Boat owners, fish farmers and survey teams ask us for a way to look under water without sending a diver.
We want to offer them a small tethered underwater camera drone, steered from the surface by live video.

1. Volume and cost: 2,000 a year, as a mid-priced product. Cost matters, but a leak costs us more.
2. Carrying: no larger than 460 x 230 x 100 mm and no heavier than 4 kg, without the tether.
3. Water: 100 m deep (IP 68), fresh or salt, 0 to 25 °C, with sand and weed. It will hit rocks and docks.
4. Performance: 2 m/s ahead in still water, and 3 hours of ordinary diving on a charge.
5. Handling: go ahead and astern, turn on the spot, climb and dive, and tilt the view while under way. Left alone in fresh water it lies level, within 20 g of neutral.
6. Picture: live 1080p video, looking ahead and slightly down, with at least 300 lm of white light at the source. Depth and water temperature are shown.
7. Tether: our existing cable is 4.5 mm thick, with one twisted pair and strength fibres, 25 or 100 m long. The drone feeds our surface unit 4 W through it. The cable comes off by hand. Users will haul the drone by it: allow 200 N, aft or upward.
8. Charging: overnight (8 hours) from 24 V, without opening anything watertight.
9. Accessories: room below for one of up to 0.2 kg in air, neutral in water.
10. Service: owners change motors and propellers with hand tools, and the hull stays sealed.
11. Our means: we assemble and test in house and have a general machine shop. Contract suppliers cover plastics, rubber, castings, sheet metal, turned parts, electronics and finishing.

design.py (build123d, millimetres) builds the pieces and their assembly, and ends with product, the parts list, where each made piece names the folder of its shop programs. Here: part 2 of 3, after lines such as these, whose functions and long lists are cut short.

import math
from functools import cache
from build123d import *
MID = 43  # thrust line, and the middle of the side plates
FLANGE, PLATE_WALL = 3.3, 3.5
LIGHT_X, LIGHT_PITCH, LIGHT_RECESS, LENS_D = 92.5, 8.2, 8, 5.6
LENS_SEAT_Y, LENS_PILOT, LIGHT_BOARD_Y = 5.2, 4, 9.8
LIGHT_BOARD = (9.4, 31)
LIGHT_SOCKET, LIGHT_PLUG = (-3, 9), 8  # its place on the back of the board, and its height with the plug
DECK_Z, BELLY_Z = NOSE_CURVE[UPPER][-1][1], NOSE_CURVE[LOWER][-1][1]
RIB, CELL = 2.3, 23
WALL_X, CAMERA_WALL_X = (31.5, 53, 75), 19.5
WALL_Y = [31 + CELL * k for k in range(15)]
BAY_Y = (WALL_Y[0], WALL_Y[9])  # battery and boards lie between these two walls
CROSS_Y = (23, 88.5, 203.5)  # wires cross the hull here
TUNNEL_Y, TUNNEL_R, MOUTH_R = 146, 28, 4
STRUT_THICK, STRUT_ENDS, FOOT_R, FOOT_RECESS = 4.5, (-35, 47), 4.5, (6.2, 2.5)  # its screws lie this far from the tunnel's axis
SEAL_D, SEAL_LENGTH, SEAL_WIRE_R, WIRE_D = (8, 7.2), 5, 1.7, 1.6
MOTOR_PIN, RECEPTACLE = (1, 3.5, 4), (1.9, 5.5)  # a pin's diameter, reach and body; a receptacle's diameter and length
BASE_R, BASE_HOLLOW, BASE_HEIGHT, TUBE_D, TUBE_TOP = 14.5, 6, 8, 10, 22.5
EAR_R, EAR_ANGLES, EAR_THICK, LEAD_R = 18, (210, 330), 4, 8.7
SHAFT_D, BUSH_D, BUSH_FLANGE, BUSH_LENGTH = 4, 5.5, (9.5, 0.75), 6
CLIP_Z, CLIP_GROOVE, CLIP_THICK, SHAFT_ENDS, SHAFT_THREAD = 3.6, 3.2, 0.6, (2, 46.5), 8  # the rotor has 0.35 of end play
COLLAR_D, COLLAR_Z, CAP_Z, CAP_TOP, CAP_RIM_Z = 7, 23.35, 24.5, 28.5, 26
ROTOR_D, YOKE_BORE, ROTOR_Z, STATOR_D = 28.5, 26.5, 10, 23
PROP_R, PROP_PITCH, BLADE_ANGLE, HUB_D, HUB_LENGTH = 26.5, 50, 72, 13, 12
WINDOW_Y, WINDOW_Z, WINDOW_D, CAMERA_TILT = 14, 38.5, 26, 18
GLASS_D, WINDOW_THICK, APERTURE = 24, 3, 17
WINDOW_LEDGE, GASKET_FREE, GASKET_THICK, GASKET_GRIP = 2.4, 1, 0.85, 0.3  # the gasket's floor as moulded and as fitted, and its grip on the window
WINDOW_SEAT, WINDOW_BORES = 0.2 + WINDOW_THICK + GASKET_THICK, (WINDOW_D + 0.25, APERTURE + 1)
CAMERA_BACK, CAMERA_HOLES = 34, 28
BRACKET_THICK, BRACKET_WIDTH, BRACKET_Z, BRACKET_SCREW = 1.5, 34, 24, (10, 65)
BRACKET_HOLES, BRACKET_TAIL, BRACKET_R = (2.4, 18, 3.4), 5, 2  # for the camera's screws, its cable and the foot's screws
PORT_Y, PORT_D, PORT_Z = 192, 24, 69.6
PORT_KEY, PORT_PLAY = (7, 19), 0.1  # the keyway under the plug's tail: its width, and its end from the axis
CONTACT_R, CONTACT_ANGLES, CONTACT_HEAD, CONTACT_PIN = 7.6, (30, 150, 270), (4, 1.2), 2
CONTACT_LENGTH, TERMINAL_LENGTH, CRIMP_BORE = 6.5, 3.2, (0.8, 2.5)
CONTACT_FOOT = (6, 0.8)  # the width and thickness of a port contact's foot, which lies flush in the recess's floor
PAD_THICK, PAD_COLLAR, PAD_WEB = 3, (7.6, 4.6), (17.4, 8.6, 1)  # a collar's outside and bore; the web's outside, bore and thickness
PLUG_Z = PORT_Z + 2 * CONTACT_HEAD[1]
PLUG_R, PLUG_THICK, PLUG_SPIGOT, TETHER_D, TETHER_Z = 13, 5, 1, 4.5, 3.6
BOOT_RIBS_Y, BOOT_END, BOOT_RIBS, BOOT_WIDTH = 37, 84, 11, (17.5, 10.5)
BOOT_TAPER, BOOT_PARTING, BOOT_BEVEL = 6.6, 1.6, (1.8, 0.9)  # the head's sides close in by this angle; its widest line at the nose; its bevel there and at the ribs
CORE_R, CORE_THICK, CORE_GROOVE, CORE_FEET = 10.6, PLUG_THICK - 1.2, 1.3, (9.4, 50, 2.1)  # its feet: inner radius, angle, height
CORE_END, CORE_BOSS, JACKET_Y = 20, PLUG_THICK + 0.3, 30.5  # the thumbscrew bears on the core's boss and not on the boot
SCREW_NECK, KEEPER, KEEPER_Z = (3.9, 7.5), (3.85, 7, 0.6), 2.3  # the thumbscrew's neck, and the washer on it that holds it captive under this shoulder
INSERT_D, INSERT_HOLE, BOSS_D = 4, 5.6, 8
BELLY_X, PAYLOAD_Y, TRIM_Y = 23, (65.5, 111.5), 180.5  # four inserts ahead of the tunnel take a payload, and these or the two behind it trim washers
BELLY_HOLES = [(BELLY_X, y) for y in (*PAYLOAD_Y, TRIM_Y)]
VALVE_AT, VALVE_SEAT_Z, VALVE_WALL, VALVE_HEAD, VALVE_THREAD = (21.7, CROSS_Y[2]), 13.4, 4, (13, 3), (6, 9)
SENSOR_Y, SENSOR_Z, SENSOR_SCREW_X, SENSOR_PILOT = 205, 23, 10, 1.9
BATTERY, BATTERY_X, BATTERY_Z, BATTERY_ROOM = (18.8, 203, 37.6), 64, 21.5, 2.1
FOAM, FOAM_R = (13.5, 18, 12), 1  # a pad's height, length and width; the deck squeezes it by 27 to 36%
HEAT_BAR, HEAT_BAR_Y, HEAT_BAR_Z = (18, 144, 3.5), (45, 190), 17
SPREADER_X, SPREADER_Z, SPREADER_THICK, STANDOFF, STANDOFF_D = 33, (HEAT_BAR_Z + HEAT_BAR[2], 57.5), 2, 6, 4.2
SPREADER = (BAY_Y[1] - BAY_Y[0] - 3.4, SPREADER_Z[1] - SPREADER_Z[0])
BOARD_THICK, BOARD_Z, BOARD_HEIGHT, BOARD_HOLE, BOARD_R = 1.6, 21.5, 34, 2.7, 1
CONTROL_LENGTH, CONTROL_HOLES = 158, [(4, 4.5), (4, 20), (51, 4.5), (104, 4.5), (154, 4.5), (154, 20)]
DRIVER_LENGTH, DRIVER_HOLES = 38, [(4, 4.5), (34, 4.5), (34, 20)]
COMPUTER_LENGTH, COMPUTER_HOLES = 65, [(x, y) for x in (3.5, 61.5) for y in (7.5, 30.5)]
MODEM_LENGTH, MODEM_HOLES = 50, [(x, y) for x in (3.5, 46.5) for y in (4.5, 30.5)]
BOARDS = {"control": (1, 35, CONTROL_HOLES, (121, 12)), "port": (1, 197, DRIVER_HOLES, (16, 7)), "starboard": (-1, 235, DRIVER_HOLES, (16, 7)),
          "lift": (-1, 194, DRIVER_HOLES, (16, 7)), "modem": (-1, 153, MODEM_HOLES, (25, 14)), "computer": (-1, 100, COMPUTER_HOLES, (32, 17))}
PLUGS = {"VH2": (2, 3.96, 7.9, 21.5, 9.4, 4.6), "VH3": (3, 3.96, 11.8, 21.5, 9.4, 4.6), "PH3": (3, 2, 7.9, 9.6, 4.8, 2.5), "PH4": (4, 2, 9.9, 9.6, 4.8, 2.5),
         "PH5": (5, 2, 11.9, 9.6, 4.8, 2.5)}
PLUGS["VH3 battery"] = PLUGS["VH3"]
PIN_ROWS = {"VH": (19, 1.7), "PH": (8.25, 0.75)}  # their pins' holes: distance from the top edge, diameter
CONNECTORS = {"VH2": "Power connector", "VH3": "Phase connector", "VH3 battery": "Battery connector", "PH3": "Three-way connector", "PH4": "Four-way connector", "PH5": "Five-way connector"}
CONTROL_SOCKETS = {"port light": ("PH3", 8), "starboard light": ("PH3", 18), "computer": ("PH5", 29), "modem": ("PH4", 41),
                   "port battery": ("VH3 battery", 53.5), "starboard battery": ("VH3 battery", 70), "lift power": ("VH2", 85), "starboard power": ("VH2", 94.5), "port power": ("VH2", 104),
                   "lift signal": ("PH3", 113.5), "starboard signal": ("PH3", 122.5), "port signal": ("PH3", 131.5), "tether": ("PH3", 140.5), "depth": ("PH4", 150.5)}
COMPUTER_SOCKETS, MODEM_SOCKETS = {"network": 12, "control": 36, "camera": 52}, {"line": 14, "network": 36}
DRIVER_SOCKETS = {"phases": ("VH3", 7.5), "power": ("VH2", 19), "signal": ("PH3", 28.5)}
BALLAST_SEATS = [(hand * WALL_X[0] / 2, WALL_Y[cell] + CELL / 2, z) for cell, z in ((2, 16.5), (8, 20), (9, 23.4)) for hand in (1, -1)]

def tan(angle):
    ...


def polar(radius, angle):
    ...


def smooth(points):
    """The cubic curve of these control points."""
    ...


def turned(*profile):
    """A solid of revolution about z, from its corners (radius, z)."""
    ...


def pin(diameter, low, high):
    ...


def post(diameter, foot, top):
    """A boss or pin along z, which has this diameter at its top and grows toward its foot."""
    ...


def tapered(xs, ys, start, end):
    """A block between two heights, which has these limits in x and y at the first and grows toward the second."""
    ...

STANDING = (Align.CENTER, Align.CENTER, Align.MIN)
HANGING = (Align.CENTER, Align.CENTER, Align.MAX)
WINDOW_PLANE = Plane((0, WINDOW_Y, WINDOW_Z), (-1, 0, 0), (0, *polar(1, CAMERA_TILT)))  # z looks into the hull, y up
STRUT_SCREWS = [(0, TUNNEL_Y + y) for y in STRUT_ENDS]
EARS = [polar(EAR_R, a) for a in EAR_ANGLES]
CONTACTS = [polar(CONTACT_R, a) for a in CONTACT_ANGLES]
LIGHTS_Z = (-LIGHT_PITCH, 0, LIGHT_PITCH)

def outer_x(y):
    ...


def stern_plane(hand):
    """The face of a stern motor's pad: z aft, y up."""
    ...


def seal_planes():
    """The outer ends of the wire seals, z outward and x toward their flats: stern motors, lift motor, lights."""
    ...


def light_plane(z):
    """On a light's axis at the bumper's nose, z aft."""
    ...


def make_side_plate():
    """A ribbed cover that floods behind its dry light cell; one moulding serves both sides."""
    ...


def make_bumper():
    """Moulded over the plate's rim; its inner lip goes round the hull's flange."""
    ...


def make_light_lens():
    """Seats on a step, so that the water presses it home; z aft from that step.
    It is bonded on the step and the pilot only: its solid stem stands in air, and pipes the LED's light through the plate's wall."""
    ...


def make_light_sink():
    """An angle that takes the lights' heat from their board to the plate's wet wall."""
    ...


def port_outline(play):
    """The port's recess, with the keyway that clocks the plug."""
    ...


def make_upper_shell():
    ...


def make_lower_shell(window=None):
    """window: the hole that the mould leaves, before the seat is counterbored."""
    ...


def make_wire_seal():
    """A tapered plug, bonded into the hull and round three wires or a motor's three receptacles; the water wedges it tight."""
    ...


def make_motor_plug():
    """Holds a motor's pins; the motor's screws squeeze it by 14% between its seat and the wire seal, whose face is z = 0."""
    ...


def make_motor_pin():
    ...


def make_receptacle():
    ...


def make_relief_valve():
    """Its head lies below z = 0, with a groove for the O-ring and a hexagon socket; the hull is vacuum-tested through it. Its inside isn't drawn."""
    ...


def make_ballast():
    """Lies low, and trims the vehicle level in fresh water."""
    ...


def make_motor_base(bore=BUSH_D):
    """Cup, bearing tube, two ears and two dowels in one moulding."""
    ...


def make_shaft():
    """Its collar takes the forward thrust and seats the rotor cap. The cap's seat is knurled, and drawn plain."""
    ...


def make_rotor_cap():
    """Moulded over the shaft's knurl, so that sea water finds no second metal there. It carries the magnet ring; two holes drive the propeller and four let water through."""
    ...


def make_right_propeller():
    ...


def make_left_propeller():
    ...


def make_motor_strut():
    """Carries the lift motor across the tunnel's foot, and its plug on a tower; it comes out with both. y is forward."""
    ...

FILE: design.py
def make_stator():
    with BuildPart() as stator:
        with BuildSketch(Plane.XY.offset(11.5)):
            Circle(STATOR_D / 2)
            Circle(STATOR_D / 2 - 1, mode=Mode.SUBTRACT)
            with PolarLocations(STATOR_D / 2, 9, 20):
                Rectangle(3, 1.5, mode=Mode.SUBTRACT)
            Circle(6.3)
            Circle(TUBE_D / 2 + 0.03, mode=Mode.SUBTRACT)
            with PolarLocations(8.4, 9):
                Rectangle(4.8, 2)
        extrude(amount=8.5)
        with BuildSketch(Plane.YZ.offset(6.5)), Locations((0, 15.75)):
            RectangleRounded(4.4, 13.5, 2)
        winding = extrude(amount=3.6, mode=Mode.PRIVATE)
        with PolarLocations(0, 9):
            add(winding)
    return stator.part


def make_magnet_ring():
    with BuildPart() as ring:
        with BuildSketch(Plane.XY.offset(ROTOR_Z + 1)):
            Circle(YOKE_BORE / 2 + 0.2)
            Circle(STATOR_D / 2 + 0.4, mode=Mode.SUBTRACT)
            with PolarLocations(YOKE_BORE / 2, 12):
                Rectangle(4, 1.2, mode=Mode.SUBTRACT)
        extrude(amount=9.5)
        add(tube(YOKE_BORE, ROTOR_D, ROTOR_Z, CAP_RIM_Z))
    return ring.part


def tube(bore, outside, low, high):
    return turned((bore / 2, low), (outside / 2, low), (outside / 2, high), (bore / 2, high))


def make_filter_magnet():
    return tube(24, 28, BASE_HEIGHT - 0.5, BASE_HEIGHT + 1)


def make_sleeve_bearing():
    """As sold: 0.04 over the bore that it is pressed into, which closes its own bore from 4.08 to 4.04 and leaves 0.08 on the journal."""
    bore, outside, flange, thick = SHAFT_D / 2 + 0.04, BUSH_D / 2 + 0.02, BUSH_FLANGE[0] / 2, BUSH_FLANGE[1]
    return turned((bore, thick - BUSH_LENGTH), (outside, thick - BUSH_LENGTH), (outside, 0), (flange, 0), (flange, thick), (bore, thick))


# ---------------------------------------------------------------- camera (z into the hull, from the window's face)


def make_window():
    rim = GLASS_D / 2
    return turned((0, 0.2), (rim - 0.3, 0.2), (rim, 0.5), (rim, WINDOW_THICK - 0.1), (rim - 0.3, 0.2 + WINDOW_THICK), (0, 0.2 + WINDOW_THICK))


def make_window_gasket():
    """A black cup, bonded to the seat and the window. The window squeezes its wall by 21%, and is pressed onto its floor while the bond cures."""
    hole, glass, rim, floor = APERTURE / 2, GLASS_D / 2 - GASKET_GRIP, WINDOW_BORES[0] / 2, WINDOW_SEAT - GASKET_FREE
    return turned((hole, WINDOW_SEAT), (hole, floor), (glass - 0.05, floor), (glass, 0.4), (rim - 0.06, 0.4), (rim - 0.02, WINDOW_SEAT))


def make_lens():
    with BuildPart() as lens:
        with BuildSketch(Plane.XZ):
            with BuildLine():
                front = WINDOW_SEAT + 0.3
                Polyline((0, 22), (6, 22), (6, 15), (7, 15), (7, 9), (8.2, 9), (8.2, front), (7.3, front), (7.1, front + 0.6), (5.6, front + 0.9), (5.4, front + 1.5), (2.6, front + 2.2))
                ThreePointArc((2.6, front + 2.2), (1.4, front + 1.6), (0, front + 1.4))
                Line((0, front + 1.4), (0, 22))
            make_face()
        revolve(axis=Axis.Z)
    return lens.part


def make_camera():
    with BuildPart() as camera:
        for z in (26, 30.5):
            with Locations((0, 0, z)):
                Box(32, 32, 1.2, align=STANDING)
        with Locations((0, 0, 22.5)):
            Box(17, 17, 3.5, align=STANDING)
        add(tube(12, 15, 16, 22.5))
        with Locations((0, 0, 31.7)):
            Box(8, 4, 3.5, align=STANDING)
        with GridLocations(CAMERA_HOLES, CAMERA_HOLES, 2, 2):
            add(pin(3.6, 27.2, CAMERA_BACK))
            add(pin(2, 28, CAMERA_BACK), mode=Mode.SUBTRACT)
    return camera.part


def bracket_corner():
    """Where the bracket's front face meets the plane of its foot: y, and the length from there to the camera's axis."""
    centre = WINDOW_PLANE.from_local_coords((0, 0, CAMERA_BACK))
    length = (centre.Z - BRACKET_Z) / math.cos(math.radians(CAMERA_TILT))
    return centre.Y + length * math.sin(math.radians(CAMERA_TILT)), length


def make_camera_bracket():
    """Holds the camera square to the window."""
    corner, length = bracket_corner()
    end, lean, aft = BRACKET_SCREW[1] + BRACKET_TAIL, Vector(polar(1, 90 + CAMERA_TILT)), Vector(polar(BRACKET_THICK, CAMERA_TILT))
    heel = Vector(corner, BRACKET_Z)
    top, inside = heel + lean * (length + BRACKET_WIDTH / 2), heel + Vector(BRACKET_THICK * tan(45 - CAMERA_TILT / 2), BRACKET_THICK)
    with BuildPart() as bracket:
        with BuildSketch(Plane.YZ) as section:
            Polygon(heel, (end, BRACKET_Z), (end, BRACKET_Z + BRACKET_THICK), inside, top + aft, top, align=None)
            fillet(section.vertices().sort_by_distance(heel)[0], 2 * BRACKET_THICK)
            fillet(section.vertices().sort_by_distance(inside)[0], BRACKET_THICK)
        extrude(amount=BRACKET_WIDTH / 2, both=True)
        corners = [e for e in bracket.edges() if abs(e.length - BRACKET_THICK) < 0.01]
        fillet(corners, BRACKET_R)
        with Locations(WINDOW_PLANE):
            add(pin(BRACKET_HOLES[1], CAMERA_BACK - 1, CAMERA_BACK + 3), mode=Mode.SUBTRACT)
            with GridLocations(CAMERA_HOLES, CAMERA_HOLES, 2, 2):
                add(pin(BRACKET_HOLES[0], CAMERA_BACK - 1, CAMERA_BACK + 3), mode=Mode.SUBTRACT)
        add([Pos(hand * BRACKET_SCREW[0], BRACKET_SCREW[1]) * pin(BRACKET_HOLES[2], BRACKET_Z - 1, BRACKET_Z + 3) for hand in (1, -1)], mode=Mode.SUBTRACT)
    return bracket.part


# ---------------------------------------------------------------- tether plug (z = 0 on its sealing face)


def contact(length):
    """Its head lies on z = 0 and its pin hangs below."""
    rim, high = CONTACT_HEAD[0] / 2, CONTACT_HEAD[1]
    return turned((0, -length), (CONTACT_PIN / 2 - 0.3, -length), (CONTACT_PIN / 2, 0.3 - length), (CONTACT_PIN / 2, 0), (rim, 0), (rim, high), (0, high))


def make_port_contact():
    """Its foot spreads the push of an upward haul. Its lead is crimped into the pin before it is bonded in."""
    bore, depth = CRIMP_BORE
    with BuildPart() as crimped:
        add(contact(CONTACT_LENGTH))
        add(pin(CONTACT_FOOT[0], -CONTACT_FOOT[1], 0))
        add(pin(bore, -CONTACT_LENGTH, depth - CONTACT_LENGTH), mode=Mode.SUBTRACT)
    return crimped.part


def make_plug_terminal():
    return contact(TERMINAL_LENGTH)


def make_sealing_pad():
    """Bonded to the plug. A collar seals round each contact and is squeezed by 20% when these meet; it fills less than half of the recess."""
    outside, bore, thick = PAD_WEB
    with BuildPart() as pad:
        add(tube(bore, outside, -thick, 0))
        with Locations(*CONTACTS):
            add(post(PAD_COLLAR[0], 0, -PAD_THICK))
            add(post(PAD_COLLAR[1], -PAD_THICK, 0), mode=Mode.SUBTRACT)
    return pad.part


@cache
def core_blank():
    """Three feet between the contacts centre it in the recess, and the after one runs on as the key."""
    inner, angle, high = CORE_FEET
    with BuildPart() as spigot:
        extrude(port_outline(PORT_PLAY).moved(Pos(0, 0, PLUG_SPIGOT)), -PLUG_SPIGOT - high, taper=1)
        with BuildSketch() as room:
            Circle(inner)
            with PolarLocations(0, 3, CONTACT_ANGLES[0]):
                Polygon((0, 0), polar(PORT_D, angle / 2 - 60), polar(PORT_D, 60 - angle / 2), align=None)
        extrude(amount=-high, mode=Mode.SUBTRACT)
        add(tapered((-1.4, 1.4), (PORT_D / 2 - 0.5, PORT_KEY[1] - 2), 0, -high), mode=Mode.SUBTRACT)
    with BuildPart() as core:
        with BuildSketch(Plane.XY.offset(PLUG_SPIGOT)) as plan:
            Circle(CORE_R)
            Polygon(polar(CORE_R, BOOT_TAPER), (CORE_R - 2, CORE_END), (2 - CORE_R, CORE_END), polar(CORE_R, 180 - BOOT_TAPER), align=None)
            fillet(plan.vertices().group_by(Axis.Y)[-1], 2)
        extrude(amount=CORE_THICK - PLUG_SPIGOT)
        add([spigot.part, post(11, 1, CORE_BOSS)])
    return core.part


def core_ways():
    """From the tether's end to the plus and the minus terminal, and on from that to the third, which wakes the vehicle."""
    pair = [[(hand * 1.2, JACKET_Y), (hand * 1.2, CORE_END - 3), at] for hand, at in zip((1, -1), CONTACTS)]
    return [*pair, [polar(CONTACT_R, angle) for angle in range(CONTACT_ANGLES[1], CONTACT_ANGLES[2] + 1, 30)]]


def tether_end():
    """The jacket's end and the two cores that leave it, as the boot is moulded round them."""
    along = [(0, TETHER_Z, TETHER_D, JACKET_Y, BOOT_END + 20), *((way[0][0], TERMINAL_LENGTH, 1, CORE_END - 1, JACKET_Y) for way in core_ways()[:2])]
    return [Plane((x, 0, z), z_dir=(0, 1, 0)) * pin(*sizes) for x, z, *sizes in along]


def make_plug_core():
    """Takes the thumbscrew's squeeze and the tether's pull. The tether's fibres are tied round its boss, and its wires are potted in the grooves."""
    with BuildPart() as core:
        add(core_blank())
        with BuildSketch(Plane.XY.offset(CORE_THICK)):
            for way in core_ways():
                for start, end in zip(way, way[1:]):
                    SlotCenterPoint((Vector(start) + Vector(end)) / 2, end, CORE_GROOVE)
        extrude(amount=-CORE_GROOVE, mode=Mode.SUBTRACT)
        add([post(5.4, -1, CORE_BOSS + 1), post(KEEPER[1] + 0.2, -1, KEEPER_Z), *(Pos(at) * post(CONTACT_PIN + 0.1, CORE_THICK, 0) for at in CONTACTS)], mode=Mode.SUBTRACT)
    return core.part


def boot_section(y, less=0.0):
    """Across the ribbed part of the boot."""
    share = (y - BOOT_RIBS_Y) / (BOOT_END - BOOT_RIBS_Y)
    half, high = (BOOT_WIDTH[0] + share * (BOOT_WIDTH[1] - BOOT_WIDTH[0])) / 2 - 1.5 * less, 3.6 + 0.7 * share - less * (0.5 + 0.5 * share)
    quarter = [(half, 0), (half - 0.1, high - 0.8), (half - 0.9, high)]
    upper = quarter + [(-x, z) for x, z in quarter[::-1]]
    return Face(Wire.make_polygon([(x, y, TETHER_Z + z) for x, z in upper + [(-x, -z) for x, z in upper[1:-1]]]))


def boot_plan(nose_z, end_z, less, end_less):
    """The outline of the boot's head, on a plane that rises from its nose to the first rib; less: how far it lies inside the widest."""
    (x, y), end = polar(PLUG_R - less, BOOT_TAPER), BOOT_WIDTH[0] / 2 - end_less
    corners = [(x, y), (0, less - PLUG_R), (-x, y), (-end, BOOT_RIBS_Y), (end, BOOT_RIBS_Y), (x, y)]
    points = [(x, y, nose_z + (end_z - nose_z) * (y + PLUG_R) / (BOOT_RIBS_Y + PLUG_R)) for x, y in corners]
    return Wire([Edge.make_three_point_arc(*points[:3]), *(Edge.make_line(a, b) for a, b in zip(points[2:], points[3:]))])


def make_plug_boot():
    """Moulded over the core: a head with a bevelled rim, and a ribbed strain relief."""
    pitch, top = (BOOT_END - BOOT_RIBS_Y) / BOOT_RIBS, 2 * TETHER_Z
    with BuildPart() as head:
        add(Solid.make_loft([boot_plan(-0.2, -0.2, 0.05, 0.1), boot_plan(BOOT_PARTING, TETHER_Z, 0, 0), boot_plan(BOOT_PARTING + 0.6, top - 0.8, 0.05, 0.1),
                             boot_plan(PLUG_THICK + 0.1, top + 0.1, *BOOT_BEVEL)], ruled=True))
        with BuildSketch(Plane.YZ):
            Polygon((-15, PLUG_SPIGOT), (CORE_END + 4, PLUG_SPIGOT), (BOOT_RIBS_Y, 0), (BOOT_RIBS_Y, top), (PLUG_R - 0.6, PLUG_THICK), (-15, PLUG_THICK), align=None)
        extrude(amount=PLUG_R + 1, both=True, mode=Mode.INTERSECT)
    with BuildPart() as boot:
        add(head.part)
        loft([boot_section(BOOT_RIBS_Y - 1, 1), boot_section(BOOT_END - 1, 1)])
        for k in range(BOOT_RIBS):
            loft([boot_section(BOOT_RIBS_Y + pitch * k + 1.3), boot_section(BOOT_RIBS_Y + pitch * (k + 1))])
        add([core_blank(), *tether_end()], mode=Mode.SUBTRACT)
    return boot.part


def make_thumbscrew():
    """Its bail is folded flat, and drawn in one with it."""
    with BuildPart() as screw:
        neck, length = SCREW_NECK[0] / 2, SCREW_NECK[1]
        add(turned((0, -14), (2.1, -14), (2.5, -13.6), (2.5, -length), (neck, -length), (neck, 0), (8.7, 0), (8.7, 3.3), (8.3, 3.7), (0, 3.7)))
        with BuildSketch(Plane.XZ), Locations((10.6, 1.9)):
            Circle(1.55)
        revolve(axis=Axis.Z, revolution_arc=180)
        with Locations((0, 0, 1.9)):
            Cylinder(1.2, 21.2, rotation=(0, 90, 0))
        with Locations((10.6, 0, 1.9), (-10.6, 0, 1.9)):
            Sphere(1.7)
    return screw.part


# ---------------------------------------------------------------- electrics


def board_plane(name):
    """The back of a board: x along it, y up, z away from its heat spreader."""
    hand, y = BOARDS[name][:2]
    return Plane((hand * (SPREADER_X + STANDOFF), y, BOARD_Z), (0, hand, 0), (hand, 0, 0))


def spreader_plane(hand):
    return Plane((hand * SPREADER_X, sum(BAY_Y) / 2, sum(SPREADER_Z) / 2), (0, hand, 0), (hand, 0, 0))


def spreader_holes(hand):
    spots = [board_plane(name).from_local_coords(hole) for name, board in BOARDS.items() if board[0] == hand for hole in board[2]]
    return [tuple(spreader_plane(hand).to_local_coords(spot))[:2] for spot in spots]


def spreader(hand):
    """Carries the boards, and takes their heat to the lattice and to the bar that it stands on."""
    with BuildPart() as plate:
        with BuildSketch():
            RectangleRounded(*SPREADER, 2)
            with Locations(*spreader_holes(hand)):
                Circle(STANDOFF_D / 2, mode=Mode.SUBTRACT)
        extrude(amount=SPREADER_THICK)
    return plate.part


def make_port_spreader():
    return spreader(1)


def make_starboard_spreader():
    return spreader(-1)


def make_heat_bar():
    """Bedded on the belly in an elastic bond of heat-conducting, neutral-cure silicone; it passes its heat spreader's heat on to the water."""
    with BuildPart() as bar:
        Box(*HEAT_BAR, align=STANDING)
    return bar.part


def bare_board(length, holes, sockets=(), foot=0):
    with BuildPart() as board:
        with BuildSketch():
            with Locations((0, foot)):
                RectangleRounded(length, BOARD_HEIGHT - foot, BOARD_R, align=Align.MIN)
            with Locations(*holes):
                Circle(BOARD_HOLE / 2, mode=Mode.SUBTRACT)
            for kind, x in sockets:
                (count, pitch, *_), (depth, hole) = PLUGS[kind], PIN_ROWS[kind[:2]]
                with Locations((x, BOARD_HEIGHT - depth)), GridLocations(pitch, 0, count, 1):
                    Circle(hole / 2, mode=Mode.SUBTRACT)
        extrude(amount=BOARD_THICK)
    return board.part


def make_control_board():
    return bare_board(CONTROL_LENGTH, CONTROL_HOLES, CONTROL_SOCKETS.values())


def make_motor_driver():
    return bare_board(DRIVER_LENGTH, DRIVER_HOLES, DRIVER_SOCKETS.values())


def make_light_board():
    with BuildPart() as board:
        with BuildSketch():
            RectangleRounded(*LIGHT_BOARD, BOARD_R)
            with Locations(LIGHT_SOCKET), GridLocations(0, PLUGS["PH3"][1], 1, 3):
                Circle(PIN_ROWS["PH"][1] / 2, mode=Mode.SUBTRACT)
        extrude(amount=BOARD_THICK)
    return board.part


def module(board, parts):
    """A bought board with its chips and sockets: x, y, length, width, height."""
    with BuildPart() as unit:
        add(board)
        for x, y, *size in parts:
            with Locations((x, y, BOARD_THICK)):
                Box(*size, align=STANDING)
    return unit.part


def make_computer():
    sockets = [(x, BOARD_HEIGHT - 3, 9, 6, 5) for x in COMPUTER_SOCKETS.values()]
    return module(bare_board(COMPUTER_LENGTH, COMPUTER_HOLES, foot=4), [(32, 17, 15, 15, 1.4), (16, 16, 10, 12, 1.2), (52, 17, 12, 12, 1.6), *sockets])


def make_modem():
    sockets = [(x, BOARD_HEIGHT - 3, 9, 6, 5) for x in MODEM_SOCKETS.values()]
    return module(bare_board(MODEM_LENGTH, MODEM_HOLES), [(25, 14, 12, 12, 1.4), (12, 17, 10, 12, 8), (39, 17, 9, 12, 6), *sockets])


def make_depth_sensor():
    with BuildPart() as sensor:
        Box(2 * SENSOR_SCREW_X + 6, 12, BOARD_THICK, align=STANDING)
        add([pin(4, -5.6, 0), pin(5.4, -2.9, 0)])
        with Locations((0, 3, BOARD_THICK)):
            Box(8, 4, 4.5, align=STANDING)
        with GridLocations(2 * SENSOR_SCREW_X, 0, 2, 1):
            Hole(1.25)
    return sensor.part


def connector(kind):
    """Header and plug, mated; the wires leave at y = 0."""
    _, pitch, width, depth, height, wires = PLUGS[kind]
    with BuildPart() as pair:
        with Locations((0, -2, 0)):
            Box(width, depth - 2, height - 1, align=(Align.CENTER, Align.MAX, Align.MIN))
        with Locations((0, 0, wires)):
            Box(width - 1.2, 2, 1.5 * wires, align=(Align.CENTER, Align.MAX, Align.CENTER))
        with Locations((0, -2, height - 1)):
            Box(pitch, depth / 2, 1, align=(Align.CENTER, Align.MAX, Align.MIN))
    return pair.part


def make_light_connector():
    """A top-entry header and its plug, mated; they hang from the back of a light board, with their pins along y."""
    width = PLUGS["PH3"][2]
    with BuildPart() as pair, Locations((0.55, 0)):
        Box(4.5, width, 6, align=HANGING)
        Box(4, width - 1.2, LIGHT_PLUG, align=HANGING)
    return pair.part


def make_battery():
    """Six 18650 cells, two high, and their protection board in one wrap."""
    width, length, height = BATTERY
    with BuildPart() as pack:
        with BuildSketch(Plane.XZ), Locations((0, height / 2)):
            RectangleRounded(width, height, 7)
        extrude(amount=length / 2, both=True)
        with BuildSketch(Plane.XZ), Locations((0, height / 2)), GridLocations(width + 5, 0, 2, 1):
            Circle(4)
        extrude(amount=length / 2, both=True, mode=Mode.SUBTRACT)
    return pack.part


def block(*size):
    with BuildPart() as solid:
        Box(*size, align=STANDING)
    return solid.part


def make_battery_pad():
    """Firm foam, on edge between a pack and the deck inside one cell of the lattice; four press a pack with about 90 N. It is drawn unsqueezed, into both."""
    with BuildPart() as pad:
        with BuildSketch():
            RectangleRounded(*FOAM[:2], FOAM_R)
        extrude(amount=FOAM[2])
    return pad.part


# ---------------------------------------------------------------- standard parts
# Machine screws have a nylon locking patch, which isn't drawn


def pan_screw(diameter, length, head, high):
    with BuildPart() as screw:
        add(turned((0, -length), (0.38 * diameter, -length), (diameter / 2, 0.12 * diameter - length), (diameter / 2, 0), (head / 2, 0), (head / 2, 0.45 * high), (0.29 * head, high), (0, high)))
        with Locations((0, 0, high)), PolarLocations(0, 2, 0, 180):
            Box(0.5 * head, 0.12 * head, 0.55 * high, align=HANGING, mode=Mode.SUBTRACT)
    return screw.part


def cap_screw(length):
    """M3, with a hexagon socket."""
    with BuildPart() as screw:
        add(turned((0, -length), (1.15, -length), (1.5, 0.35 - length), (1.5, 0), (2.75, 0), (2.75, 2.7), (2.5, 3), (0, 3)))
        with BuildSketch(Plane.XY.offset(3)):
            RegularPolygon(1.25, 6, major_radius=False)
        extrude(amount=-1.3, mode=Mode.SUBTRACT)
    return screw.part


def make_lock_nut():
    """M4, with a nylon insert, since the propellers turn both ways."""
    with BuildPart() as nut:
        with BuildSketch():
            RegularPolygon(3.5, 6, major_radius=False)
        extrude(amount=3.2)
        add(turned((0, 3.2), (3.3, 3.2), (3.3, 4.5), (2.8, 5), (0, 5)))
        Hole(SHAFT_D / 2)
    return nut.part

def make_dome_nut():
    """The lock nut with a cap over the shaft's end; under the guard there is no room for it."""
    with BuildPart() as nut:
        add(make_lock_nut())
        with BuildSketch(Plane.XZ):
            with BuildLine():
                Polyline((3.3, 6.3), (3.3, 3.2), (0, 3.2), (0, 9.6))
                TangentArc((0, 9.6), (3.3, 6.3), tangent=(1, 0))
            make_face()
        revolve(axis=Axis.Z)
        add(pin(SHAFT_D, 0, 7.5), mode=Mode.SUBTRACT)
    return nut.part


def make_e_clip():
    with BuildPart() as clip:
        add(tube(CLIP_GROOVE, 7, 0, CLIP_THICK))
        Box(4, 2.7, CLIP_THICK, align=(Align.MIN, Align.CENTER, Align.MIN), mode=Mode.SUBTRACT)
    return clip.part


def make_valve_nut():
    """M6, thin."""
    with BuildPart() as nut:
        with BuildSketch():
            RegularPolygon(5, 6, major_radius=False)
        extrude(amount=3)
        Hole(VALVE_THREAD[0] / 2)
    return nut.part


def o_ring(bore, cord):
    with BuildPart() as ring:
        Torus((bore + cord) / 2, cord / 2)
    return ring.part


# ---------------------------------------------------------------- wiring


def wire(diameter, finish, *corners):
    """A cable along these corners, each rounded to three diameters or as far as there is room."""
    points = [Vector(c) for c in corners]
    ways = [(b - a).normalized() for a, b in zip(points, points[1:])]
    wants = [0, *(3.3 * diameter * tan(a.get_angle(b) / 2) for a, b in zip(ways, ways[1:])), 0]
    room = [min(1, 0.98 * (b - a).length / (wants[k] + wants[k + 1] or 1)) for k, (a, b) in enumerate(zip(points, points[1:]))]
    through = [(points[0], ways[0])]
    for k in range(1, len(points) - 1):
        reach = wants[k] * min(room[k - 1], room[k])
        through += [(points[k] - ways[k - 1] * reach, ways[k - 1]), (points[k] + ways[k] * reach, ways[k])]
    through.append((points[-1], ways[-1]))
    through = [here for here, after in zip(through, through[1:]) if (after[0] - here[0]).length > 0.3] + through[-1:]
    return {"d": diameter, "finish": finish, "through": [["hull", [round(v, 2) for v in point], [round(v, 3) for v in way]] for point, way in through]}


def pins(board, socket):
    """Where the wires leave a plug on a board's top edge, in the order of the board's nets: along the board, which runs aft to port and forward to starboard."""
    kind, x = (CONTROL_SOCKETS if board == "control" else DRIVER_SOCKETS)[socket]
    count, pitch, *_, height = PLUGS[kind]
    return [board_plane(board).from_local_coords((x + pitch * (k - (count - 1) / 2), BOARD_HEIGHT, BOARD_THICK + height)) for k in range(count)]


def mouth(board, socket):
    """The middle of a plug, where a cable of several cores leaves it."""
    if board in ("computer", "modem"):
        return board_plane(board).from_local_coords(((COMPUTER_SOCKETS if board == "computer" else MODEM_SOCKETS)[socket], BOARD_HEIGHT, BOARD_THICK + 2.5))
    spots = pins(board, socket)
    return (spots[0] + spots[-1]) / 2


def over(start, end, z, cross_y=None, lane=None):
    """Corners from one plug up to height z, along the channel, across the hull at cross_y, and down into another."""
    turns = [] if cross_y is None else [(math.copysign(lane or spot.X, spot.X), cross_y, z) for spot in (start, end) if abs(spot.Y - cross_y) > 3]
    return [start, (start.X, start.Y, z), *turns, (end.X, end.Y, z), end]


def seal_holes(plane, depth):
    return [plane.from_local_coords((*polar(SEAL_WIRE_R, angle), -depth)) for angle in (180, 60, 300)]


def cables():
    phases, poles, leads = ("red rubber", "yellow rubber", "blue rubber"), ("red rubber", "black rubber"), ("red rubber", "black rubber", "white rubber")
    seals, found = seal_planes(), []
    for name, hand, seal in (("port", 1, seals[0]), ("starboard", -1, seals[1])):
        found += [wire(WIRE_D, finish, coil, cup) for coil, cup, finish in zip(seal_holes(seal, -9), seal_holes(seal, -MOTOR_PIN[2]), phases)]
        for k, (socket, inside, plug, finish) in enumerate(zip(seal_holes(seal, RECEPTACLE[1]), seal_holes(seal, 16), pins(name, "phases"), phases)):
            found.append(wire(WIRE_D, finish, socket, inside, (hand * (43.2 + 2.4 * k), WALL_Y[9] + 5, 61.2), (plug.X, plug.Y, 61.2), plug))
    for k, (cup, socket, plug, finish) in enumerate(zip(seal_holes(seals[2], -MOTOR_PIN[2]), seal_holes(seals[2], RECEPTACLE[1]), pins("lift", "phases"), phases)):
        low, y, x = BELLY_Z + STRUT_THICK + 1, CROSS_Y[2] - 5 + 1.8 * k, 1.1 * cup.X
        coil = (LEAD_R + x, TUNNEL_Y + cup.Y - seals[2].origin.Y)
        found.append(wire(WIRE_D, finish, (*coil, low + 8), (*coil, low), (x, TUNNEL_Y + 12, low), (x, cup.Y, low), cup))
        found.append(wire(WIRE_D, finish, socket, (socket.X, socket.Y, 46 + k), (-14, y, 53), (-25, y, 61), (plug.X, y, 61), (plug.X, plug.Y, 61), plug))
    for name, hand, seal in (("port", 1, seals[3]), ("starboard", -1, seals[4])):
        holes = sorted(seal_holes(seal, 0), key=lambda hole: hole.Y)
        for k, (hole, plug, finish) in enumerate(zip(holes, pins("control", f"{name} light"), leads)):
            rise, y, nest, swing = hand * (43.1 + 2 * k), CROSS_Y[1] - 7.6 + 1.7 * k, 1.6 * k, hand * (LIGHT_X + 1.9)
            light = Vector(hand * (LIGHT_X + LIGHT_SOCKET[0]), LIGHT_BOARD_Y + BOARD_THICK + LIGHT_PLUG, MID + hand * (LIGHT_SOCKET[1] + 2 * (k - 1)))
            turn, top = WALL_Y[0] - 2.5 - nest, MID + hand * (24.5 - nest)
            loop = [light, (light.X, turn, light.Z), (light.X, turn, top), (swing, 17 + nest, top), (swing, hole.Y, hole.Z)]  # slack to plug it in before the plate goes on
            way = [*loop, (rise, hole.Y, hole.Z), (rise, hole.Y, 61), *([(rise, y, 61), (43.1 + 2 * k, y, 61)] if hand < 0 else [])]
            found.append(wire(1.5, finish, *way, (plug.X, plug.Y, 61), plug))
        for k, (plug, diameter, finish) in enumerate(zip(pins("control", f"{name} battery"), (1.2, 2.2, 2.2), ("white rubber", *poles[::-1]))):
            cell = Vector(hand * BATTERY_X, plug.Y if hand > 0 else CROSS_Y[1] + 2.3 * k, BATTERY_Z + BATTERY[2])
            found.append(wire(diameter, finish, *over(cell, plug, 65.6, cell.Y, 42.5 - 2 * k)))
    for name, z, y in (("port", 62, None), ("starboard", 62.5, CROSS_Y[2] + 0.5), ("lift", 64.5, CROSS_Y[2] - 3.5)):
        for k, (start, end, finish) in enumerate(zip(pins("control", f"{name} power"), pins(name, "power"), poles)):
            found.append(wire(1.8, finish, *over(start, end, z + (0 if y else 2 * k), y and y + 2 * k, 47 + 2 * k)))
    for name, z, y in (("port", 62.5, None), ("starboard", 64.6, mouth("starboard", "signal").Y), ("lift", 64.6, CROSS_Y[2] + 6)):
        found.append(wire(2, "grey rubber", *over(mouth("control", f"{name} signal"), mouth(name, "signal"), z, y)))
    found.append(wire(2.2, "grey rubber", *over(mouth("control", "computer"), mouth("computer", "control"), 65, CROSS_Y[1] - 5)))
    found.append(wire(2.2, "grey rubber", *over(mouth("control", "modem"), mouth("modem", "line"), 63, CROSS_Y[1] + 6.5)))
    found.append(wire(2.2, "blue rubber", *over(mouth("computer", "network"), mouth("modem", "network"), 65.5)))
    back, plug = WINDOW_PLANE.from_local_coords((0, 0, 35.2)), mouth("computer", "camera")
    found.append(wire(2.2, "black rubber", back, WINDOW_PLANE.from_local_coords((0, 0, 62)), (0, CROSS_Y[1] - 2, 63), (plug.X, CROSS_Y[1] - 2, 63), (plug.X, plug.Y, 63), plug))
    plug, top = mouth("control", "depth"), Vector(0, SENSOR_Y + 3, SENSOR_Z + BOARD_THICK + 4.5)
    found.append(wire(2, "black rubber", top, (0, top.Y, 45), (18, top.Y + 1.5, 62.2), (plug.X, top.Y + 1.5, 62.2), (plug.X, plug.Y, 62.2), plug))
    for k, ((x, y), plug, finish) in enumerate(zip(CONTACTS, pins("control", "tether"), leads)):
        aft = CROSS_Y[2] - 1.5 * k
        found.append(wire(1.2, finish, (x, PORT_Y + y, PORT_Z - CONTACT_LENGTH), (x, PORT_Y + y, 55), (10, aft, 55), (20, aft, 56), (29, aft, 59.6), (plug.X + 1.4 * k, aft, 59.6), (plug.X, plug.Y, 59.6), plug))
    found += [wire(1, finish, *((x, PORT_Y + y, PLUG_Z + TERMINAL_LENGTH) for x, y in way)) for way, finish in zip(core_ways(), leads)]
    z, floor = PLUG_Z + TETHER_Z, TETHER_D / 2
    trail = smooth([(0, PORT_Y + BOOT_END, z), (0, PORT_Y + BOOT_END + 20, z), (0, 350, 64), (0, 420, 50), (-10, 470, floor), (-45, 515, floor), (-80, 530, floor)])
    found.append(wire(TETHER_D, "yellow rubber", (0, PORT_Y + JACKET_Y, z), *(trail @ (k / 20) for k in range(21))))
    return found


if __name__ == "__main__":
    FLIP = Rot(180, 0, 0)
    sides = [Pos(0, 0, MID), Pos(0, 0, MID) * Rot(0, 180, 0)]
    window, plug, strut = WINDOW_PLANE.location, Pos(0, PORT_Y, PLUG_Z), Pos(0, TUNNEL_Y, BELLY_Z) * Rot(0, 0, 180)
    motors = [stern_plane(1).location, stern_plane(-1).location, strut * Pos(0, 0, STRUT_THICK)]  # port, starboard, lift
    rotors = [motor * Rot(0, 0, angle) for motor, angle in zip(motors, (116, 64, 30))]
    board = {name: board_plane(name).location for name in BOARDS}
    board_holes = [board[name] * Pos(hole) for name in BOARDS for hole in BOARDS[name][2]]
    drivers = ("port", "starboard", "lift")
    sockets = [(name, kind, board[name] * Pos(x, BOARD_HEIGHT, BOARD_THICK))
               for name, those in [("control", CONTROL_SOCKETS), *((name, DRIVER_SOCKETS) for name in drivers)] for kind, x in those.values()]
    motor_pins = [plane.location * at for plane in seal_planes()[:3] for at in PolarLocations(SEAL_WIRE_R, 3, 180)]
    bracket_screws = [Pos(hand * BRACKET_SCREW[0], BRACKET_SCREW[1], BRACKET_Z) for hand in (1, -1)]
    light_boards = [side * Plane((LIGHT_X, LIGHT_BOARD_Y + BOARD_THICK, 0), (1, 0, 0), (0, -1, 0)).location for side in sides]
    valve = Pos(*VALVE_AT, VALVE_SEAT_Z)
    inserts = [*(Pos(hand * x, y, BELLY_Z) * FLIP for hand in (1, -1) for x, y in BELLY_HOLES), *(Pos(x, y, BELLY_Z + STRUT_THICK) * FLIP for x, y in STRUT_SCREWS),
               *bracket_screws, *(motor * Pos(ear) for motor in motors for ear in EARS)]

    def copies(piece, places):
        return [place * piece for place in places]

    def at_sockets(kind):
        return copies(connector(kind), [place for _, its, place in sockets if its == kind])

    assembly = Compound(children=[
        Pos() * make_lower_shell(),  # Lower shell-1
        Pos() * make_upper_shell(),  # Upper shell-1
        *copies(make_side_plate(), sides),  # Side plate
        *copies(make_bumper(), sides),  # Bumper
        *copies(make_light_lens(), [side * light_plane(z).offset(LENS_SEAT_Y).location for side in sides for z in LIGHTS_Z]),  # Light lens
        *copies(make_light_board(), light_boards),  # Light board
        *copies(make_light_connector(), [at * Pos(LIGHT_SOCKET) for at in light_boards]),  # Light connector
        *copies(make_light_sink(), [side * Pos(outer_x(LIGHT_BOARD_Y) - PLATE_WALL, LIGHT_BOARD_Y + BOARD_THICK) * Rot(0, 180, 0) for side in sides]),  # Light heat sink
        window * make_window(),  # Window-1
        window * make_window_gasket(),  # Window gasket-1
        window * make_lens(),  # Lens-1
        window * make_camera(),  # Camera-1
        Pos() * make_camera_bracket(),  # Camera bracket-1
        *copies(pan_screw(2, 5, 4, 1.6), [window * Pos(0, 0, CAMERA_BACK + BRACKET_THICK) * at for at in GridLocations(CAMERA_HOLES, CAMERA_HOLES, 2, 2)]),  # Camera screw
        *copies(pan_screw(3, 6, 5.6, 2.4), [at * Pos(0, 0, BRACKET_THICK) for at in bracket_screws]),  # Bracket screw
        *copies(make_motor_base(), motors),  # Motor base
        *copies(make_stator(), motors),  # Stator
        *copies(make_filter_magnet(), motors),  # Filter magnet
        *copies(make_sleeve_bearing(), [motor * at for motor in motors for at in (Pos(0, 0, BASE_HOLLOW) * FLIP, Pos(0, 0, TUBE_TOP))]),  # Sleeve bearing
        *copies(make_shaft(), rotors),  # Shaft
        *copies(make_rotor_cap(), rotors),  # Rotor cap
        *copies(make_magnet_ring(), rotors),  # Magnet ring
        *copies(tube(4.3, 9, 0, 0.8), [rotor * Pos(0, 0, CLIP_Z + CLIP_THICK) for rotor in rotors]),  # Thrust washer
        *copies(make_e_clip(), [motor * Pos(0, 0, CLIP_Z) for motor in motors]),  # E-clip
        rotors[0] * Pos(0, 0, CAP_TOP) * make_left_propeller(),  # Left propeller-1
        *copies(make_right_propeller(), [rotor * Pos(0, 0, CAP_TOP) for rotor in rotors[1:]]),  # Right propeller
        *copies(make_dome_nut(), [rotor * Pos(0, 0, CAP_TOP + HUB_LENGTH) for rotor in rotors[:2]]),  # Stern propeller nut
        rotors[2] * Pos(0, 0, CAP_TOP + HUB_LENGTH) * make_lock_nut(),  # Lift propeller nut-1
        *copies(cap_screw(8), [motor * Pos(*ear, EAR_THICK) for motor in motors for ear in EARS]),  # Motor screw
        strut * make_motor_strut(),  # Motor strut-1
        *copies(pan_screw(3, 6, 5.6, 2.4), [Pos(x, y, BELLY_Z + FOOT_RECESS[1]) * FLIP for x, y in STRUT_SCREWS]),  # Strut screw
        *copies(tube(3, INSERT_D, -4, 0), inserts),  # Insert
        *copies(make_wire_seal(), [plane.location for plane in seal_planes()]),  # Wire seal
        *copies(make_receptacle(), motor_pins),  # Motor receptacle
        *copies(make_motor_plug(), [plane.location for plane in seal_planes()[:3]]),  # Motor plug
        *copies(make_motor_pin(), motor_pins),  # Motor pin
        *copies(make_port_contact(), [Pos(x, PORT_Y + y, PORT_Z) for x, y in CONTACTS]),  # Port contact
        Pos(0, PORT_Y, PORT_Z) * tube(5, 6, -7, 0),  # Port insert-1
        plug * make_sealing_pad(),  # Sealing pad-1
        plug * make_plug_core(),  # Plug core-1
        plug * make_plug_boot(),  # Plug boot-1
        *copies(make_plug_terminal(), [plug * Pos(at) * FLIP for at in CONTACTS]),  # Plug terminal
        plug * Pos(0, 0, CORE_BOSS) * Rot(0, 0, 130) * make_thumbscrew(),  # Thumbscrew-1
        plug * Pos(0, 0, CORE_BOSS - SCREW_NECK[1]) * tube(*KEEPER[:2], 0, KEEPER[2]),  # Retaining washer-1
        *copies(make_heat_bar(), [Pos(hand * sum(WALL_X[:2]) / 2, sum(HEAT_BAR_Y) / 2, HEAT_BAR_Z) for hand in (1, -1)]),  # Heat bar
        spreader_plane(1).location * make_port_spreader(),  # Port heat spreader-1
        spreader_plane(-1).location * make_starboard_spreader(),  # Starboard heat spreader-1
        board["control"] * make_control_board(),  # Control board-1
        *copies(make_motor_driver(), [board[name] for name in drivers]),  # Motor driver
        board["computer"] * make_computer(),  # Computer-1
        board["modem"] * make_modem(),  # Modem-1
        *copies(tube(2.5, STANDOFF_D, 0, STANDOFF), [at * Pos(0, 0, -STANDOFF) for at in board_holes]),  # Standoff
        *copies(pan_screw(2.5, 6, 5, 2.1), [at * Pos(0, 0, BOARD_THICK) for at in board_holes]),  # Board screw
        *copies(block(16, 10, 5), [board[name] * Pos(*at, SPREADER_THICK - STANDOFF) for name, (*_, at) in BOARDS.items() if at]),  # Thermal pad
        *at_sockets("VH2"),  # Power connector
        *at_sockets("VH3"),  # Phase connector
        *at_sockets("VH3 battery"),  # Battery connector
        *at_sockets("PH3"),  # Three-way connector
        *at_sockets("PH4"),  # Four-way connector
        *at_sockets("PH5"),  # Five-way connector
        Pos(0, SENSOR_Y, SENSOR_Z) * make_depth_sensor(),  # Depth sensor-1
        Pos(0, SENSOR_Y, SENSOR_Z - 3.9) * o_ring(4, 1),  # Sensor O-ring-1
        *copies(pan_screw(2.2, 6.5, 4.2, 1.8), [Pos(hand * SENSOR_SCREW_X, SENSOR_Y, SENSOR_Z + BOARD_THICK) for hand in (1, -1)]),  # Sensor screw
        valve * make_relief_valve(),  # Relief valve-1
        valve * Pos(0, 0, -0.575) * o_ring(6, 1.5),  # Valve O-ring-1
        valve * Pos(0, 0, VALVE_WALL) * make_valve_nut(),  # Valve nut-1
        *copies(make_battery(), [Pos(hand * BATTERY_X, sum(BAY_Y) / 2, BATTERY_Z) for hand in (1, -1)]),  # Battery pack
        *copies(make_battery_pad(), [Pos(hand * BATTERY_X - FOAM[2] / 2, y + CELL / 2, BATTERY_Z + BATTERY[2] + FOAM[0] / 2 - 2) * Rot(0, 90, 0) for hand in (1, -1) for y in WALL_Y[1:8:2]]),  # Battery pad
        *copies(make_ballast(), [Pos(seat) for seat in BALLAST_SEATS]),  # Ballast
        Pos(25.5, PAYLOAD_Y[0], BELLY_Z + INSERT_HOLE + 3) * block(8, 18, 34),  # Desiccant-1
    ])

    WHITE, STAINLESS = "#f4f4f2 plastic", "stainless steel"
    MOTOR = "frameless outer-rotor brushless motor 2308, 9 teeth and 12 poles, potted, 565 rpm/V, 12 V 6 A"
    UP, DOWN, AFT = [0, 0, 1], [0, 0, -1], [0, 1, 0]
    INWARD, OUTWARD = list(WINDOW_PLANE.z_dir), list(-WINDOW_PLANE.z_dir)
    PROPELLERS = ["Left propeller-1", "Right propeller-1", "Right propeller-2"]
    NUTS = ["Stern propeller nut-1", "Stern propeller nut-2", "Lift propeller nut-1"]
    BOARD_COPY = {"control": "Control board-1", "computer": "Computer-1", "modem": "Modem-1", **{name: f"Motor driver-{k}" for k, name in enumerate(drivers, 1)}}
    SPREADERS = {1: "Port heat spreader-1", -1: "Starboard heat spreader-1"}
    BALLASTS = [f"Ballast-{k}" for k, _ in enumerate(BALLAST_SEATS, 1)]
    hole_boards = [name for name in BOARDS for _ in BOARDS[name][2]]
    pad_boards = [name for name in BOARDS if BOARDS[name][3]]
    soldered = [(f"{piece}-{k}", name) for kind, piece in CONNECTORS.items() for k, name in enumerate([name for name, its, _ in sockets if its == kind], 1)]

    def named(piece, *numbers):
        return [f"{piece}-{k}" for k in numbers]

    def put(names, way=None, travel=60):
        step = {"put": [names] if isinstance(names, str) else names}
        return {**step, "from": way, "travel": travel} if way else step

    def three(piece, k):
        return named(piece, 3 * k - 2, 3 * k - 1, 3 * k)

    def plug_steps(k, way):
        return [{"group": f"motor plug {k}", "steps": [put(f"Motor plug-{k}"), put(three("Motor pin", k), way, 20)]}, put(f"@motor plug {k}", way, 20)]

    def socket_steps(k, face, way):
        return [{"group": f"motor socket {k}", "steps": [put(f"Wire seal-{k}"), put(three("Motor receptacle", k), face, 20)]}, put(f"@motor socket {k}", way, 40)]

    def motor_steps(k, axis):
        back, across = [-v for v in axis], list(Plane(motors[k - 1]).x_dir * -6)
        plug = plug_steps(k, back) if k < 3 else []
        return [*plug[:-1], {"group": f"rotor {k}", "steps": [put(f"Shaft-{k}"), put(f"Rotor cap-{k}", axis, 30), put(f"Magnet ring-{k}", back, 30)]},
                {"group": f"motor {k}", "steps": [put(f"Motor base-{k}"), put(f"Filter magnet-{k}", axis, 30), put(f"Stator-{k}", axis, 30), put(f"Sleeve bearing-{2 * k - 1}", back, 20),
                                                  put(f"Sleeve bearing-{2 * k}", axis, 20), put(f"@rotor {k}", axis, 40), put(f"Thrust washer-{k}", back, 20),
                                                  {"put": [f"E-clip-{k}"], "path": [across, [20 * v for v in back]]}, *plug[-1:]]}]

    def spreader_steps(hand):
        out, its = [hand, 0, 0], [name for name in BOARDS if BOARDS[name][0] == hand]
        holes = [k for k, name in enumerate(hole_boards, 1) if name in its]
        groups = [{"group": name, "steps": [put(BOARD_COPY[name]), put([copy for copy, on in soldered if on == name], out, 20)]} for name in its if name == "control" or name in drivers]
        return [*groups, {"group": SPREADERS[hand][:-2], "steps": [
            put(SPREADERS[hand]), put(named("Standoff", *holes), [-hand, 0, 0], 20), put([f"Thermal pad-{k}" for k, name in enumerate(pad_boards, 1) if name in its], out, 20),
            *(put(f"@{name}" if name == "control" or name in drivers else BOARD_COPY[name], out, 30) for name in its), put(named("Board screw", *holes), out, 30)]},
            put("@" + SPREADERS[hand][:-2], UP)]

    def side_steps(k, hand):
        return [{"group": f"light {k}", "steps": [put(f"Light board-{k}"), put(f"Light connector-{k}", AFT, 20)]},
                {"group": f"side {k}", "steps": [put(f"Side plate-{k}"), {"put": [f"Bumper-{k}"], "in_place": "poured"}, put(three("Light lens", k), [0, -1, 0], 20),
                                                 put(f"Light heat sink-{k}", [-hand, 0, 0], 25), put(f"@light {k}", [-hand, 0, 0], 25)]},
                put(f"@side {k}", [hand, 0, 0], 30)]

    product = {
        "name": "Tethered underwater camera drone",
        "yearly": 2000,
        "pieces": {
            "Lower shell": {"folder": "lower_shell", "material": "PC", "finish": WHITE},
            "Upper shell": {"folder": "upper_shell", "material": "PC", "finish": WHITE},
            "Side plate": {"folder": "side_plate", "material": "PC", "finish": WHITE},
            "Bumper": {"folder": "bumper", "material": "TPU", "finish": "#262426 rubber"},
            "Light lens": {"folder": "light_lens", "material": "PC", "finish": "#ffd27a plastic"},
            "Light board": {"folder": "light_board", "material": "FR4", "finish": "white"},
            "Light connector": {"bought": "JST PH 3-way top-entry header with keyed plug, 2 A", "material": "PA6", "finish": "white plastic", "grams": 0.3},
            "Light heat sink": {"folder": "light_heat_sink", "material": "aluminium 6063-T6", "finish": "aluminium"},
            "Window": {"bought": "sapphire window 24 x 3", "material": "glass", "finish": "clear", "grams": 5.4},
            "Window gasket": {"folder": "window_gasket", "material": "rubber CR", "finish": "black rubber"},
            "Lens": {"bought": "M12 wide-angle lens 2.8 mm", "material": "aluminium", "finish": "#38383c paint", "grams": 7,
                     "threads": [{"male": True, "d": 12, "pitch": 0.5, "from": [0, 0, 15], "to": [0, 0, 22]}]},
            "Camera": {"bought": "USB camera module 1080p30 with H.264 encoder, 32 x 32, 5 V 1.2 W", "material": "FR4", "finish": "#1c3c2a plastic", "grams": 18,
                       "threads": [{"male": False, "d": 12, "pitch": 0.5, "from": [0, 0, 16], "to": [0, 0, 22.5]},
                                   *({"male": False, "d": 2, "pitch": 0.4, "from": [x, y, CAMERA_BACK], "to": [x, y, 28]}
                                     for x in (-CAMERA_HOLES / 2, CAMERA_HOLES / 2) for y in (-CAMERA_HOLES / 2, CAMERA_HOLES / 2))]},
            "Camera bracket": {"folder": "camera_bracket", "material": "aluminium 5052-H32", "finish": "aluminium"},
            "Camera screw": {"bought": "ISO7045 M2x5"},
            "Bracket screw": {"bought": "ISO7045 M3x6"},
            "Motor base": {"folder": "motor_base", "material": "PBT-GF30", "finish": "black plastic"},
            "Stator": {"bought": MOTOR, "material": "copper", "finish": "copper", "grams": 27},
            "Magnet ring": {"bought": MOTOR, "material": "steel", "finish": "black paint", "grams": 19},
            "Filter magnet": {"bought": "ring magnet 28 x 24 x 1.5, epoxy-coated", "material": "steel", "finish": "black paint", "grams": 1.8},
            "Sleeve bearing": {"bought": "flanged polymer sleeve bearing 4 x 5.5 x 6, for running under water", "material": "acetal (POM)", "finish": "#c9b98a plastic", "grams": 0.2},
            "Shaft": {"folder": "shaft", "material": "stainless steel 316", "finish": STAINLESS,
                      "threads": [{"male": True, "d": SHAFT_D, "pitch": 0.7, "from": [0, 0, SHAFT_ENDS[1]], "to": [0, 0, SHAFT_ENDS[1] - SHAFT_THREAD]}]},
            "Rotor cap": {"folder": "rotor_cap", "material": "PBT-GF30", "finish": "black plastic"},
            "Thrust washer": {"bought": "ISO7089 M4", "material": "stainless steel 316", "finish": STAINLESS},
            "E-clip": {"bought": "DIN6799 3.2", "material": "stainless steel 316", "finish": STAINLESS},
            "Left propeller": {"folder": "left_propeller", "material": "PA6-GF30", "finish": "black plastic"},
            "Right propeller": {"folder": "right_propeller", "material": "PA6-GF30", "finish": "black plastic"},
            "Stern propeller nut": {"bought": "self-locking dome nut with nylon insert, DIN 986, M4", "material": "stainless steel 316", "finish": "blackened steel", "grams": 1.4,
                                    "threads": [{"male": False, "d": SHAFT_D, "pitch": 0.7, "from": [0, 0, 0], "to": [0, 0, 5.6]}]},
            "Lift propeller nut": {"bought": "ISO10511 M4", "material": "stainless steel 316", "finish": "blackened steel"},
            "Motor screw": {"bought": "ISO4762 M3x8", "material": "stainless steel 316", "finish": STAINLESS},
            "Motor strut": {"folder": "motor_strut", "material": "PC", "finish": WHITE},
            "Strut screw": {"bought": "ISO7045 M3x6", "material": "stainless steel 316", "finish": STAINLESS},
            "Insert": {"bought": "INSERT M3x4", "material": "stainless steel 316", "finish": STAINLESS},
            "Wire seal": {"folder": "wire_seal", "material": "rubber CR", "finish": "black rubber"},
            "Motor receptacle": {"bought": "closed-end receptacle 1.9 x 5.5 for 1 mm pins, 8 A, gold-plated", "material": "phosphor bronze", "finish": "gold", "grams": 0.1},
            "Motor plug": {"folder": "motor_plug", "material": "rubber CR", "finish": "black rubber"},
            "Motor pin": {"bought": "machined pin 1 x 7.5 with solder cup, 8 A, gold-plated", "material": "phosphor bronze", "finish": "gold", "grams": 0.1},
            "Port contact": {"folder": "port_contact", "material": "phosphor bronze", "finish": "gold"},
            "Port insert": {"bought": "INSERT M5x7", "material": "stainless steel 316", "finish": STAINLESS},
            "Sealing pad": {"folder": "sealing_pad", "material": "rubber CR", "finish": "black rubber"},
            "Plug core": {"folder": "plug_core", "material": "PBT-GF30", "finish": "black plastic"},
            "Plug boot": {"folder": "plug_boot", "material": "TPU", "finish": "#262426 rubber"},
            "Plug terminal": {"folder": "plug_terminal", "material": "phosphor bronze", "finish": "gold"},
            "Thumbscrew": {"bought": "captive D-ring thumbscrew M5 x 14 with a necked shank, stainless", "material": "stainless steel 316", "finish": STAINLESS, "grams": 11,
                           "threads": [{"male": True, "d": 5, "pitch": 0.8, "from": [0, 0, -SCREW_NECK[1]], "to": [0, 0, -14]}]},
            "Retaining washer": {"bought": "nylon push-on retaining washer for M5 captive screws, 3.85 x 7 x 0.6", "material": "PA6", "finish": "white plastic", "grams": 0.02, "flexible": True},
            "Port heat spreader": {"folder": "port_heat_spreader", "material": "aluminium 5052-H32", "finish": "aluminium"},
            "Starboard heat spreader": {"folder": "starboard_heat_spreader", "material": "aluminium 5052-H32", "finish": "aluminium"},
            "Heat bar": {"folder": "heat_bar", "material": "copper", "finish": "copper"},
            "Control board": {"folder": "control_board", "material": "FR4", "finish": "green"},
            "Motor driver": {"folder": "motor_driver", "material": "FR4", "finish": "green"},
            "Computer": {"bought": "single-board computer 65 x 30, quad core, USB, Ethernet and Wi-Fi, 5 V 2.5 W", "material": "FR4", "finish": "#1f6b3a plastic", "grams": 16},
            "Modem": {"bought": "power-line Ethernet modem module, 80 Mbit/s, 12 V 2.4 W", "material": "FR4", "finish": "#1d4f8c plastic", "grams": 27},
            "Standoff": {"bought": "STANDOFF M2.5x6"},
            "Board screw": {"bought": "ISO7045 M2.5x6"},
            "Thermal pad": {"bought": "thermal gap pad 16 x 10 x 5, 3 W/mK", "material": "silicone", "finish": "#7fa8d0 rubber", "grams": 2.3},
            "Power connector": {"bought": "JST VH 2-way side-entry header with keyed plug, 10 A", "material": "PA6", "finish": "white plastic", "grams": 1.6},
            "Phase connector": {"bought": "JST VH 3-way side-entry header with keyed plug, 10 A", "material": "PA6", "finish": "white plastic", "grams": 2.3},
            "Battery connector": {"bought": "JST VH 3-way side-entry header with keyed plug, 10 A on AWG 16", "material": "PA6", "finish": "white plastic", "grams": 2.3},
            "Three-way connector": {"bought": "JST PH 3-way side-entry header with keyed plug, 2 A", "material": "PA6", "finish": "white plastic", "grams": 0.4},
            "Four-way connector": {"bought": "JST PH 4-way side-entry header with keyed plug, 2 A", "material": "PA6", "finish": "white plastic", "grams": 0.5},
            "Five-way connector": {"bought": "JST PH 5-way side-entry header with keyed plug, 2 A", "material": "PA6", "finish": "white plastic", "grams": 0.6},
            "Depth sensor": {"bought": "gel-filled pressure and temperature sensor module, 30 bar, I2C, 3.3 V", "material": "FR4", "finish": "#8c1d1d plastic", "grams": 2},
            "Sensor O-ring": {"bought": "ORING 4x1"},
            "Sensor screw": {"bought": "TAPPING 2.2x6.5"},
            "Relief valve": {"bought": "pressure relief valve and vacuum test port M6, opens outward at 0.5 bar, sealed to 30 bar from outside", "material": "stainless steel 316", "finish": STAINLESS, "grams": 4,
                             "threads": [{"male": True, "d": VALVE_THREAD[0], "pitch": 1, "from": [0, 0, VALVE_THREAD[1]], "to": [0, 0, 1.5]}]},
            "Valve O-ring": {"bought": "ORING 6x1.5"},
            "Valve nut": {"bought": "ISO4035 M6", "material": "stainless steel 316", "finish": STAINLESS},
            "Battery pack": {"bought": "lithium-ion battery pack 3S2P of 3 Ah 18650 cells, 10.8 V 6 Ah 10 A, with protection board and thermistor", "finish": "#2f62b8 plastic", "grams": 290},
            "Battery pad": {"folder": "battery_pad", "material": "foam", "finish": "black foam"},
            "Ballast": {"folder": "ballast", "material": "stainless steel 304", "finish": STAINLESS},
            "Desiccant": {"bought": "silica gel sachet 5 g", "material": "card", "finish": "white", "grams": 5},
        },
        "bodies": {"hull": ["Lower shell-1"],
                   **{f"{name} rotor": [f"{piece}-{k}" for piece in ("Shaft", "Rotor cap", "Magnet ring", "Thrust washer", "E-clip")] + [PROPELLERS[k - 1], NUTS[k - 1]]
                      for k, name in enumerate(drivers, 1)}},
        # The shells are bonded shut for life along the tongue; their lattices only press on each other, and are tacked in spots so that all cells share their air.
        # The bond is vacuum-tested through the relief valve. The user doesn't open the hull, and charges it through the port.
        # Each heat bar lies in an elastic bond, 0.5 thick, of neutral-cure silicone, since the shell grows more than the copper.
        "joins": [
            *([copy, "Lower shell-1", "glue"] for copy in ["Upper shell-1", "Window gasket-1", "Desiccant-1", *BALLASTS, *named("Heat bar", 1, 2), *named("Wire seal", 1, 2, 3, 4, 5), *named("Side plate", 1, 2)]),
            *([copy, "Upper shell-1", "glue"] for copy in [*named("Wire seal", 1, 2), *named("Side plate", 1, 2), *named("Port contact", 1, 2, 3)]),
            *([f"Bumper-{k}", f"Side plate-{k}", "overmould"] for k in (1, 2)),
            *([copy, f"Side plate-{k}", "glue"] for k in (1, 2) for copy in [f"Light board-{k}", f"Light heat sink-{k}", *three("Light lens", k)]),
            *([f"Light heat sink-{k}", f"Light board-{k}", "glue"] for k in (1, 2)), ["Window-1", "Window gasket-1", "glue"], ["Lens-1", "Camera-1", "glue"],
            *([spreader, f"Heat bar-{k}", "glue"] for k, spreader in enumerate(SPREADERS.values(), 1)),
            *([copy, f"{holder}-{k}", "glue"] for piece, holder in (("Motor receptacle", "Wire seal"), ("Motor pin", "Motor plug")) for k in (1, 2, 3) for copy in three(piece, k)),
            ["Motor plug-1", "Motor base-1", "glue"], ["Motor plug-2", "Motor base-2", "glue"], ["Motor plug-3", "Motor strut-1", "glue"],
            *([f"Insert-{k}", "Lower shell-1" if k <= 14 else "Motor strut-1", "press"] for k in range(1, 17)),
            ["Port insert-1", "Upper shell-1", "press"], ["Plug boot-1", "Plug core-1", "overmould"],
            *([copy, "Plug core-1", "glue"] for copy in [*named("Plug terminal", 1, 2, 3), "Sealing pad-1"]), ["Retaining washer-1", "Thumbscrew-1", "press"],
            *(join for k in (1, 2, 3) for join in ([f"Stator-{k}", f"Motor base-{k}", "glue"], [f"Filter magnet-{k}", f"Motor base-{k}", "glue"], [f"Rotor cap-{k}", f"Shaft-{k}", "overmould"],
                                                   [f"Magnet ring-{k}", f"Rotor cap-{k}", "glue"], [f"E-clip-{k}", f"Shaft-{k}", "snap"],
                                                   *([copy, f"Motor base-{k}", "press"] for copy in named("Sleeve bearing", 2 * k - 1, 2 * k)))),
            *([f"Standoff-{k}", SPREADERS[BOARDS[name][0]], "press"] for k, name in enumerate(hole_boards, 1)),
            *([f"Thermal pad-{k}", SPREADERS[BOARDS[name][0]], "glue"] for k, name in enumerate(pad_boards, 1)),
            *([copy, BOARD_COPY[name], "solder"] for copy, name in soldered), *([f"Light connector-{k}", f"Light board-{k}", "solder"] for k in (1, 2)),
            *([f"Battery pad-{k}", f"Battery pack-{(k + 3) // 4}", "glue"] for k in range(1, 9)),
        ],
        "joints": [{"name": f"{name} propeller", "type": "hinge", "on": "hull", "moves": f"{name} rotor", "at": list((motor * Pos(0, 0, BASE_HEIGHT)).position), "axis": list(Plane(motor).z_dir)}
                   for name, motor in zip(drivers, motors)],
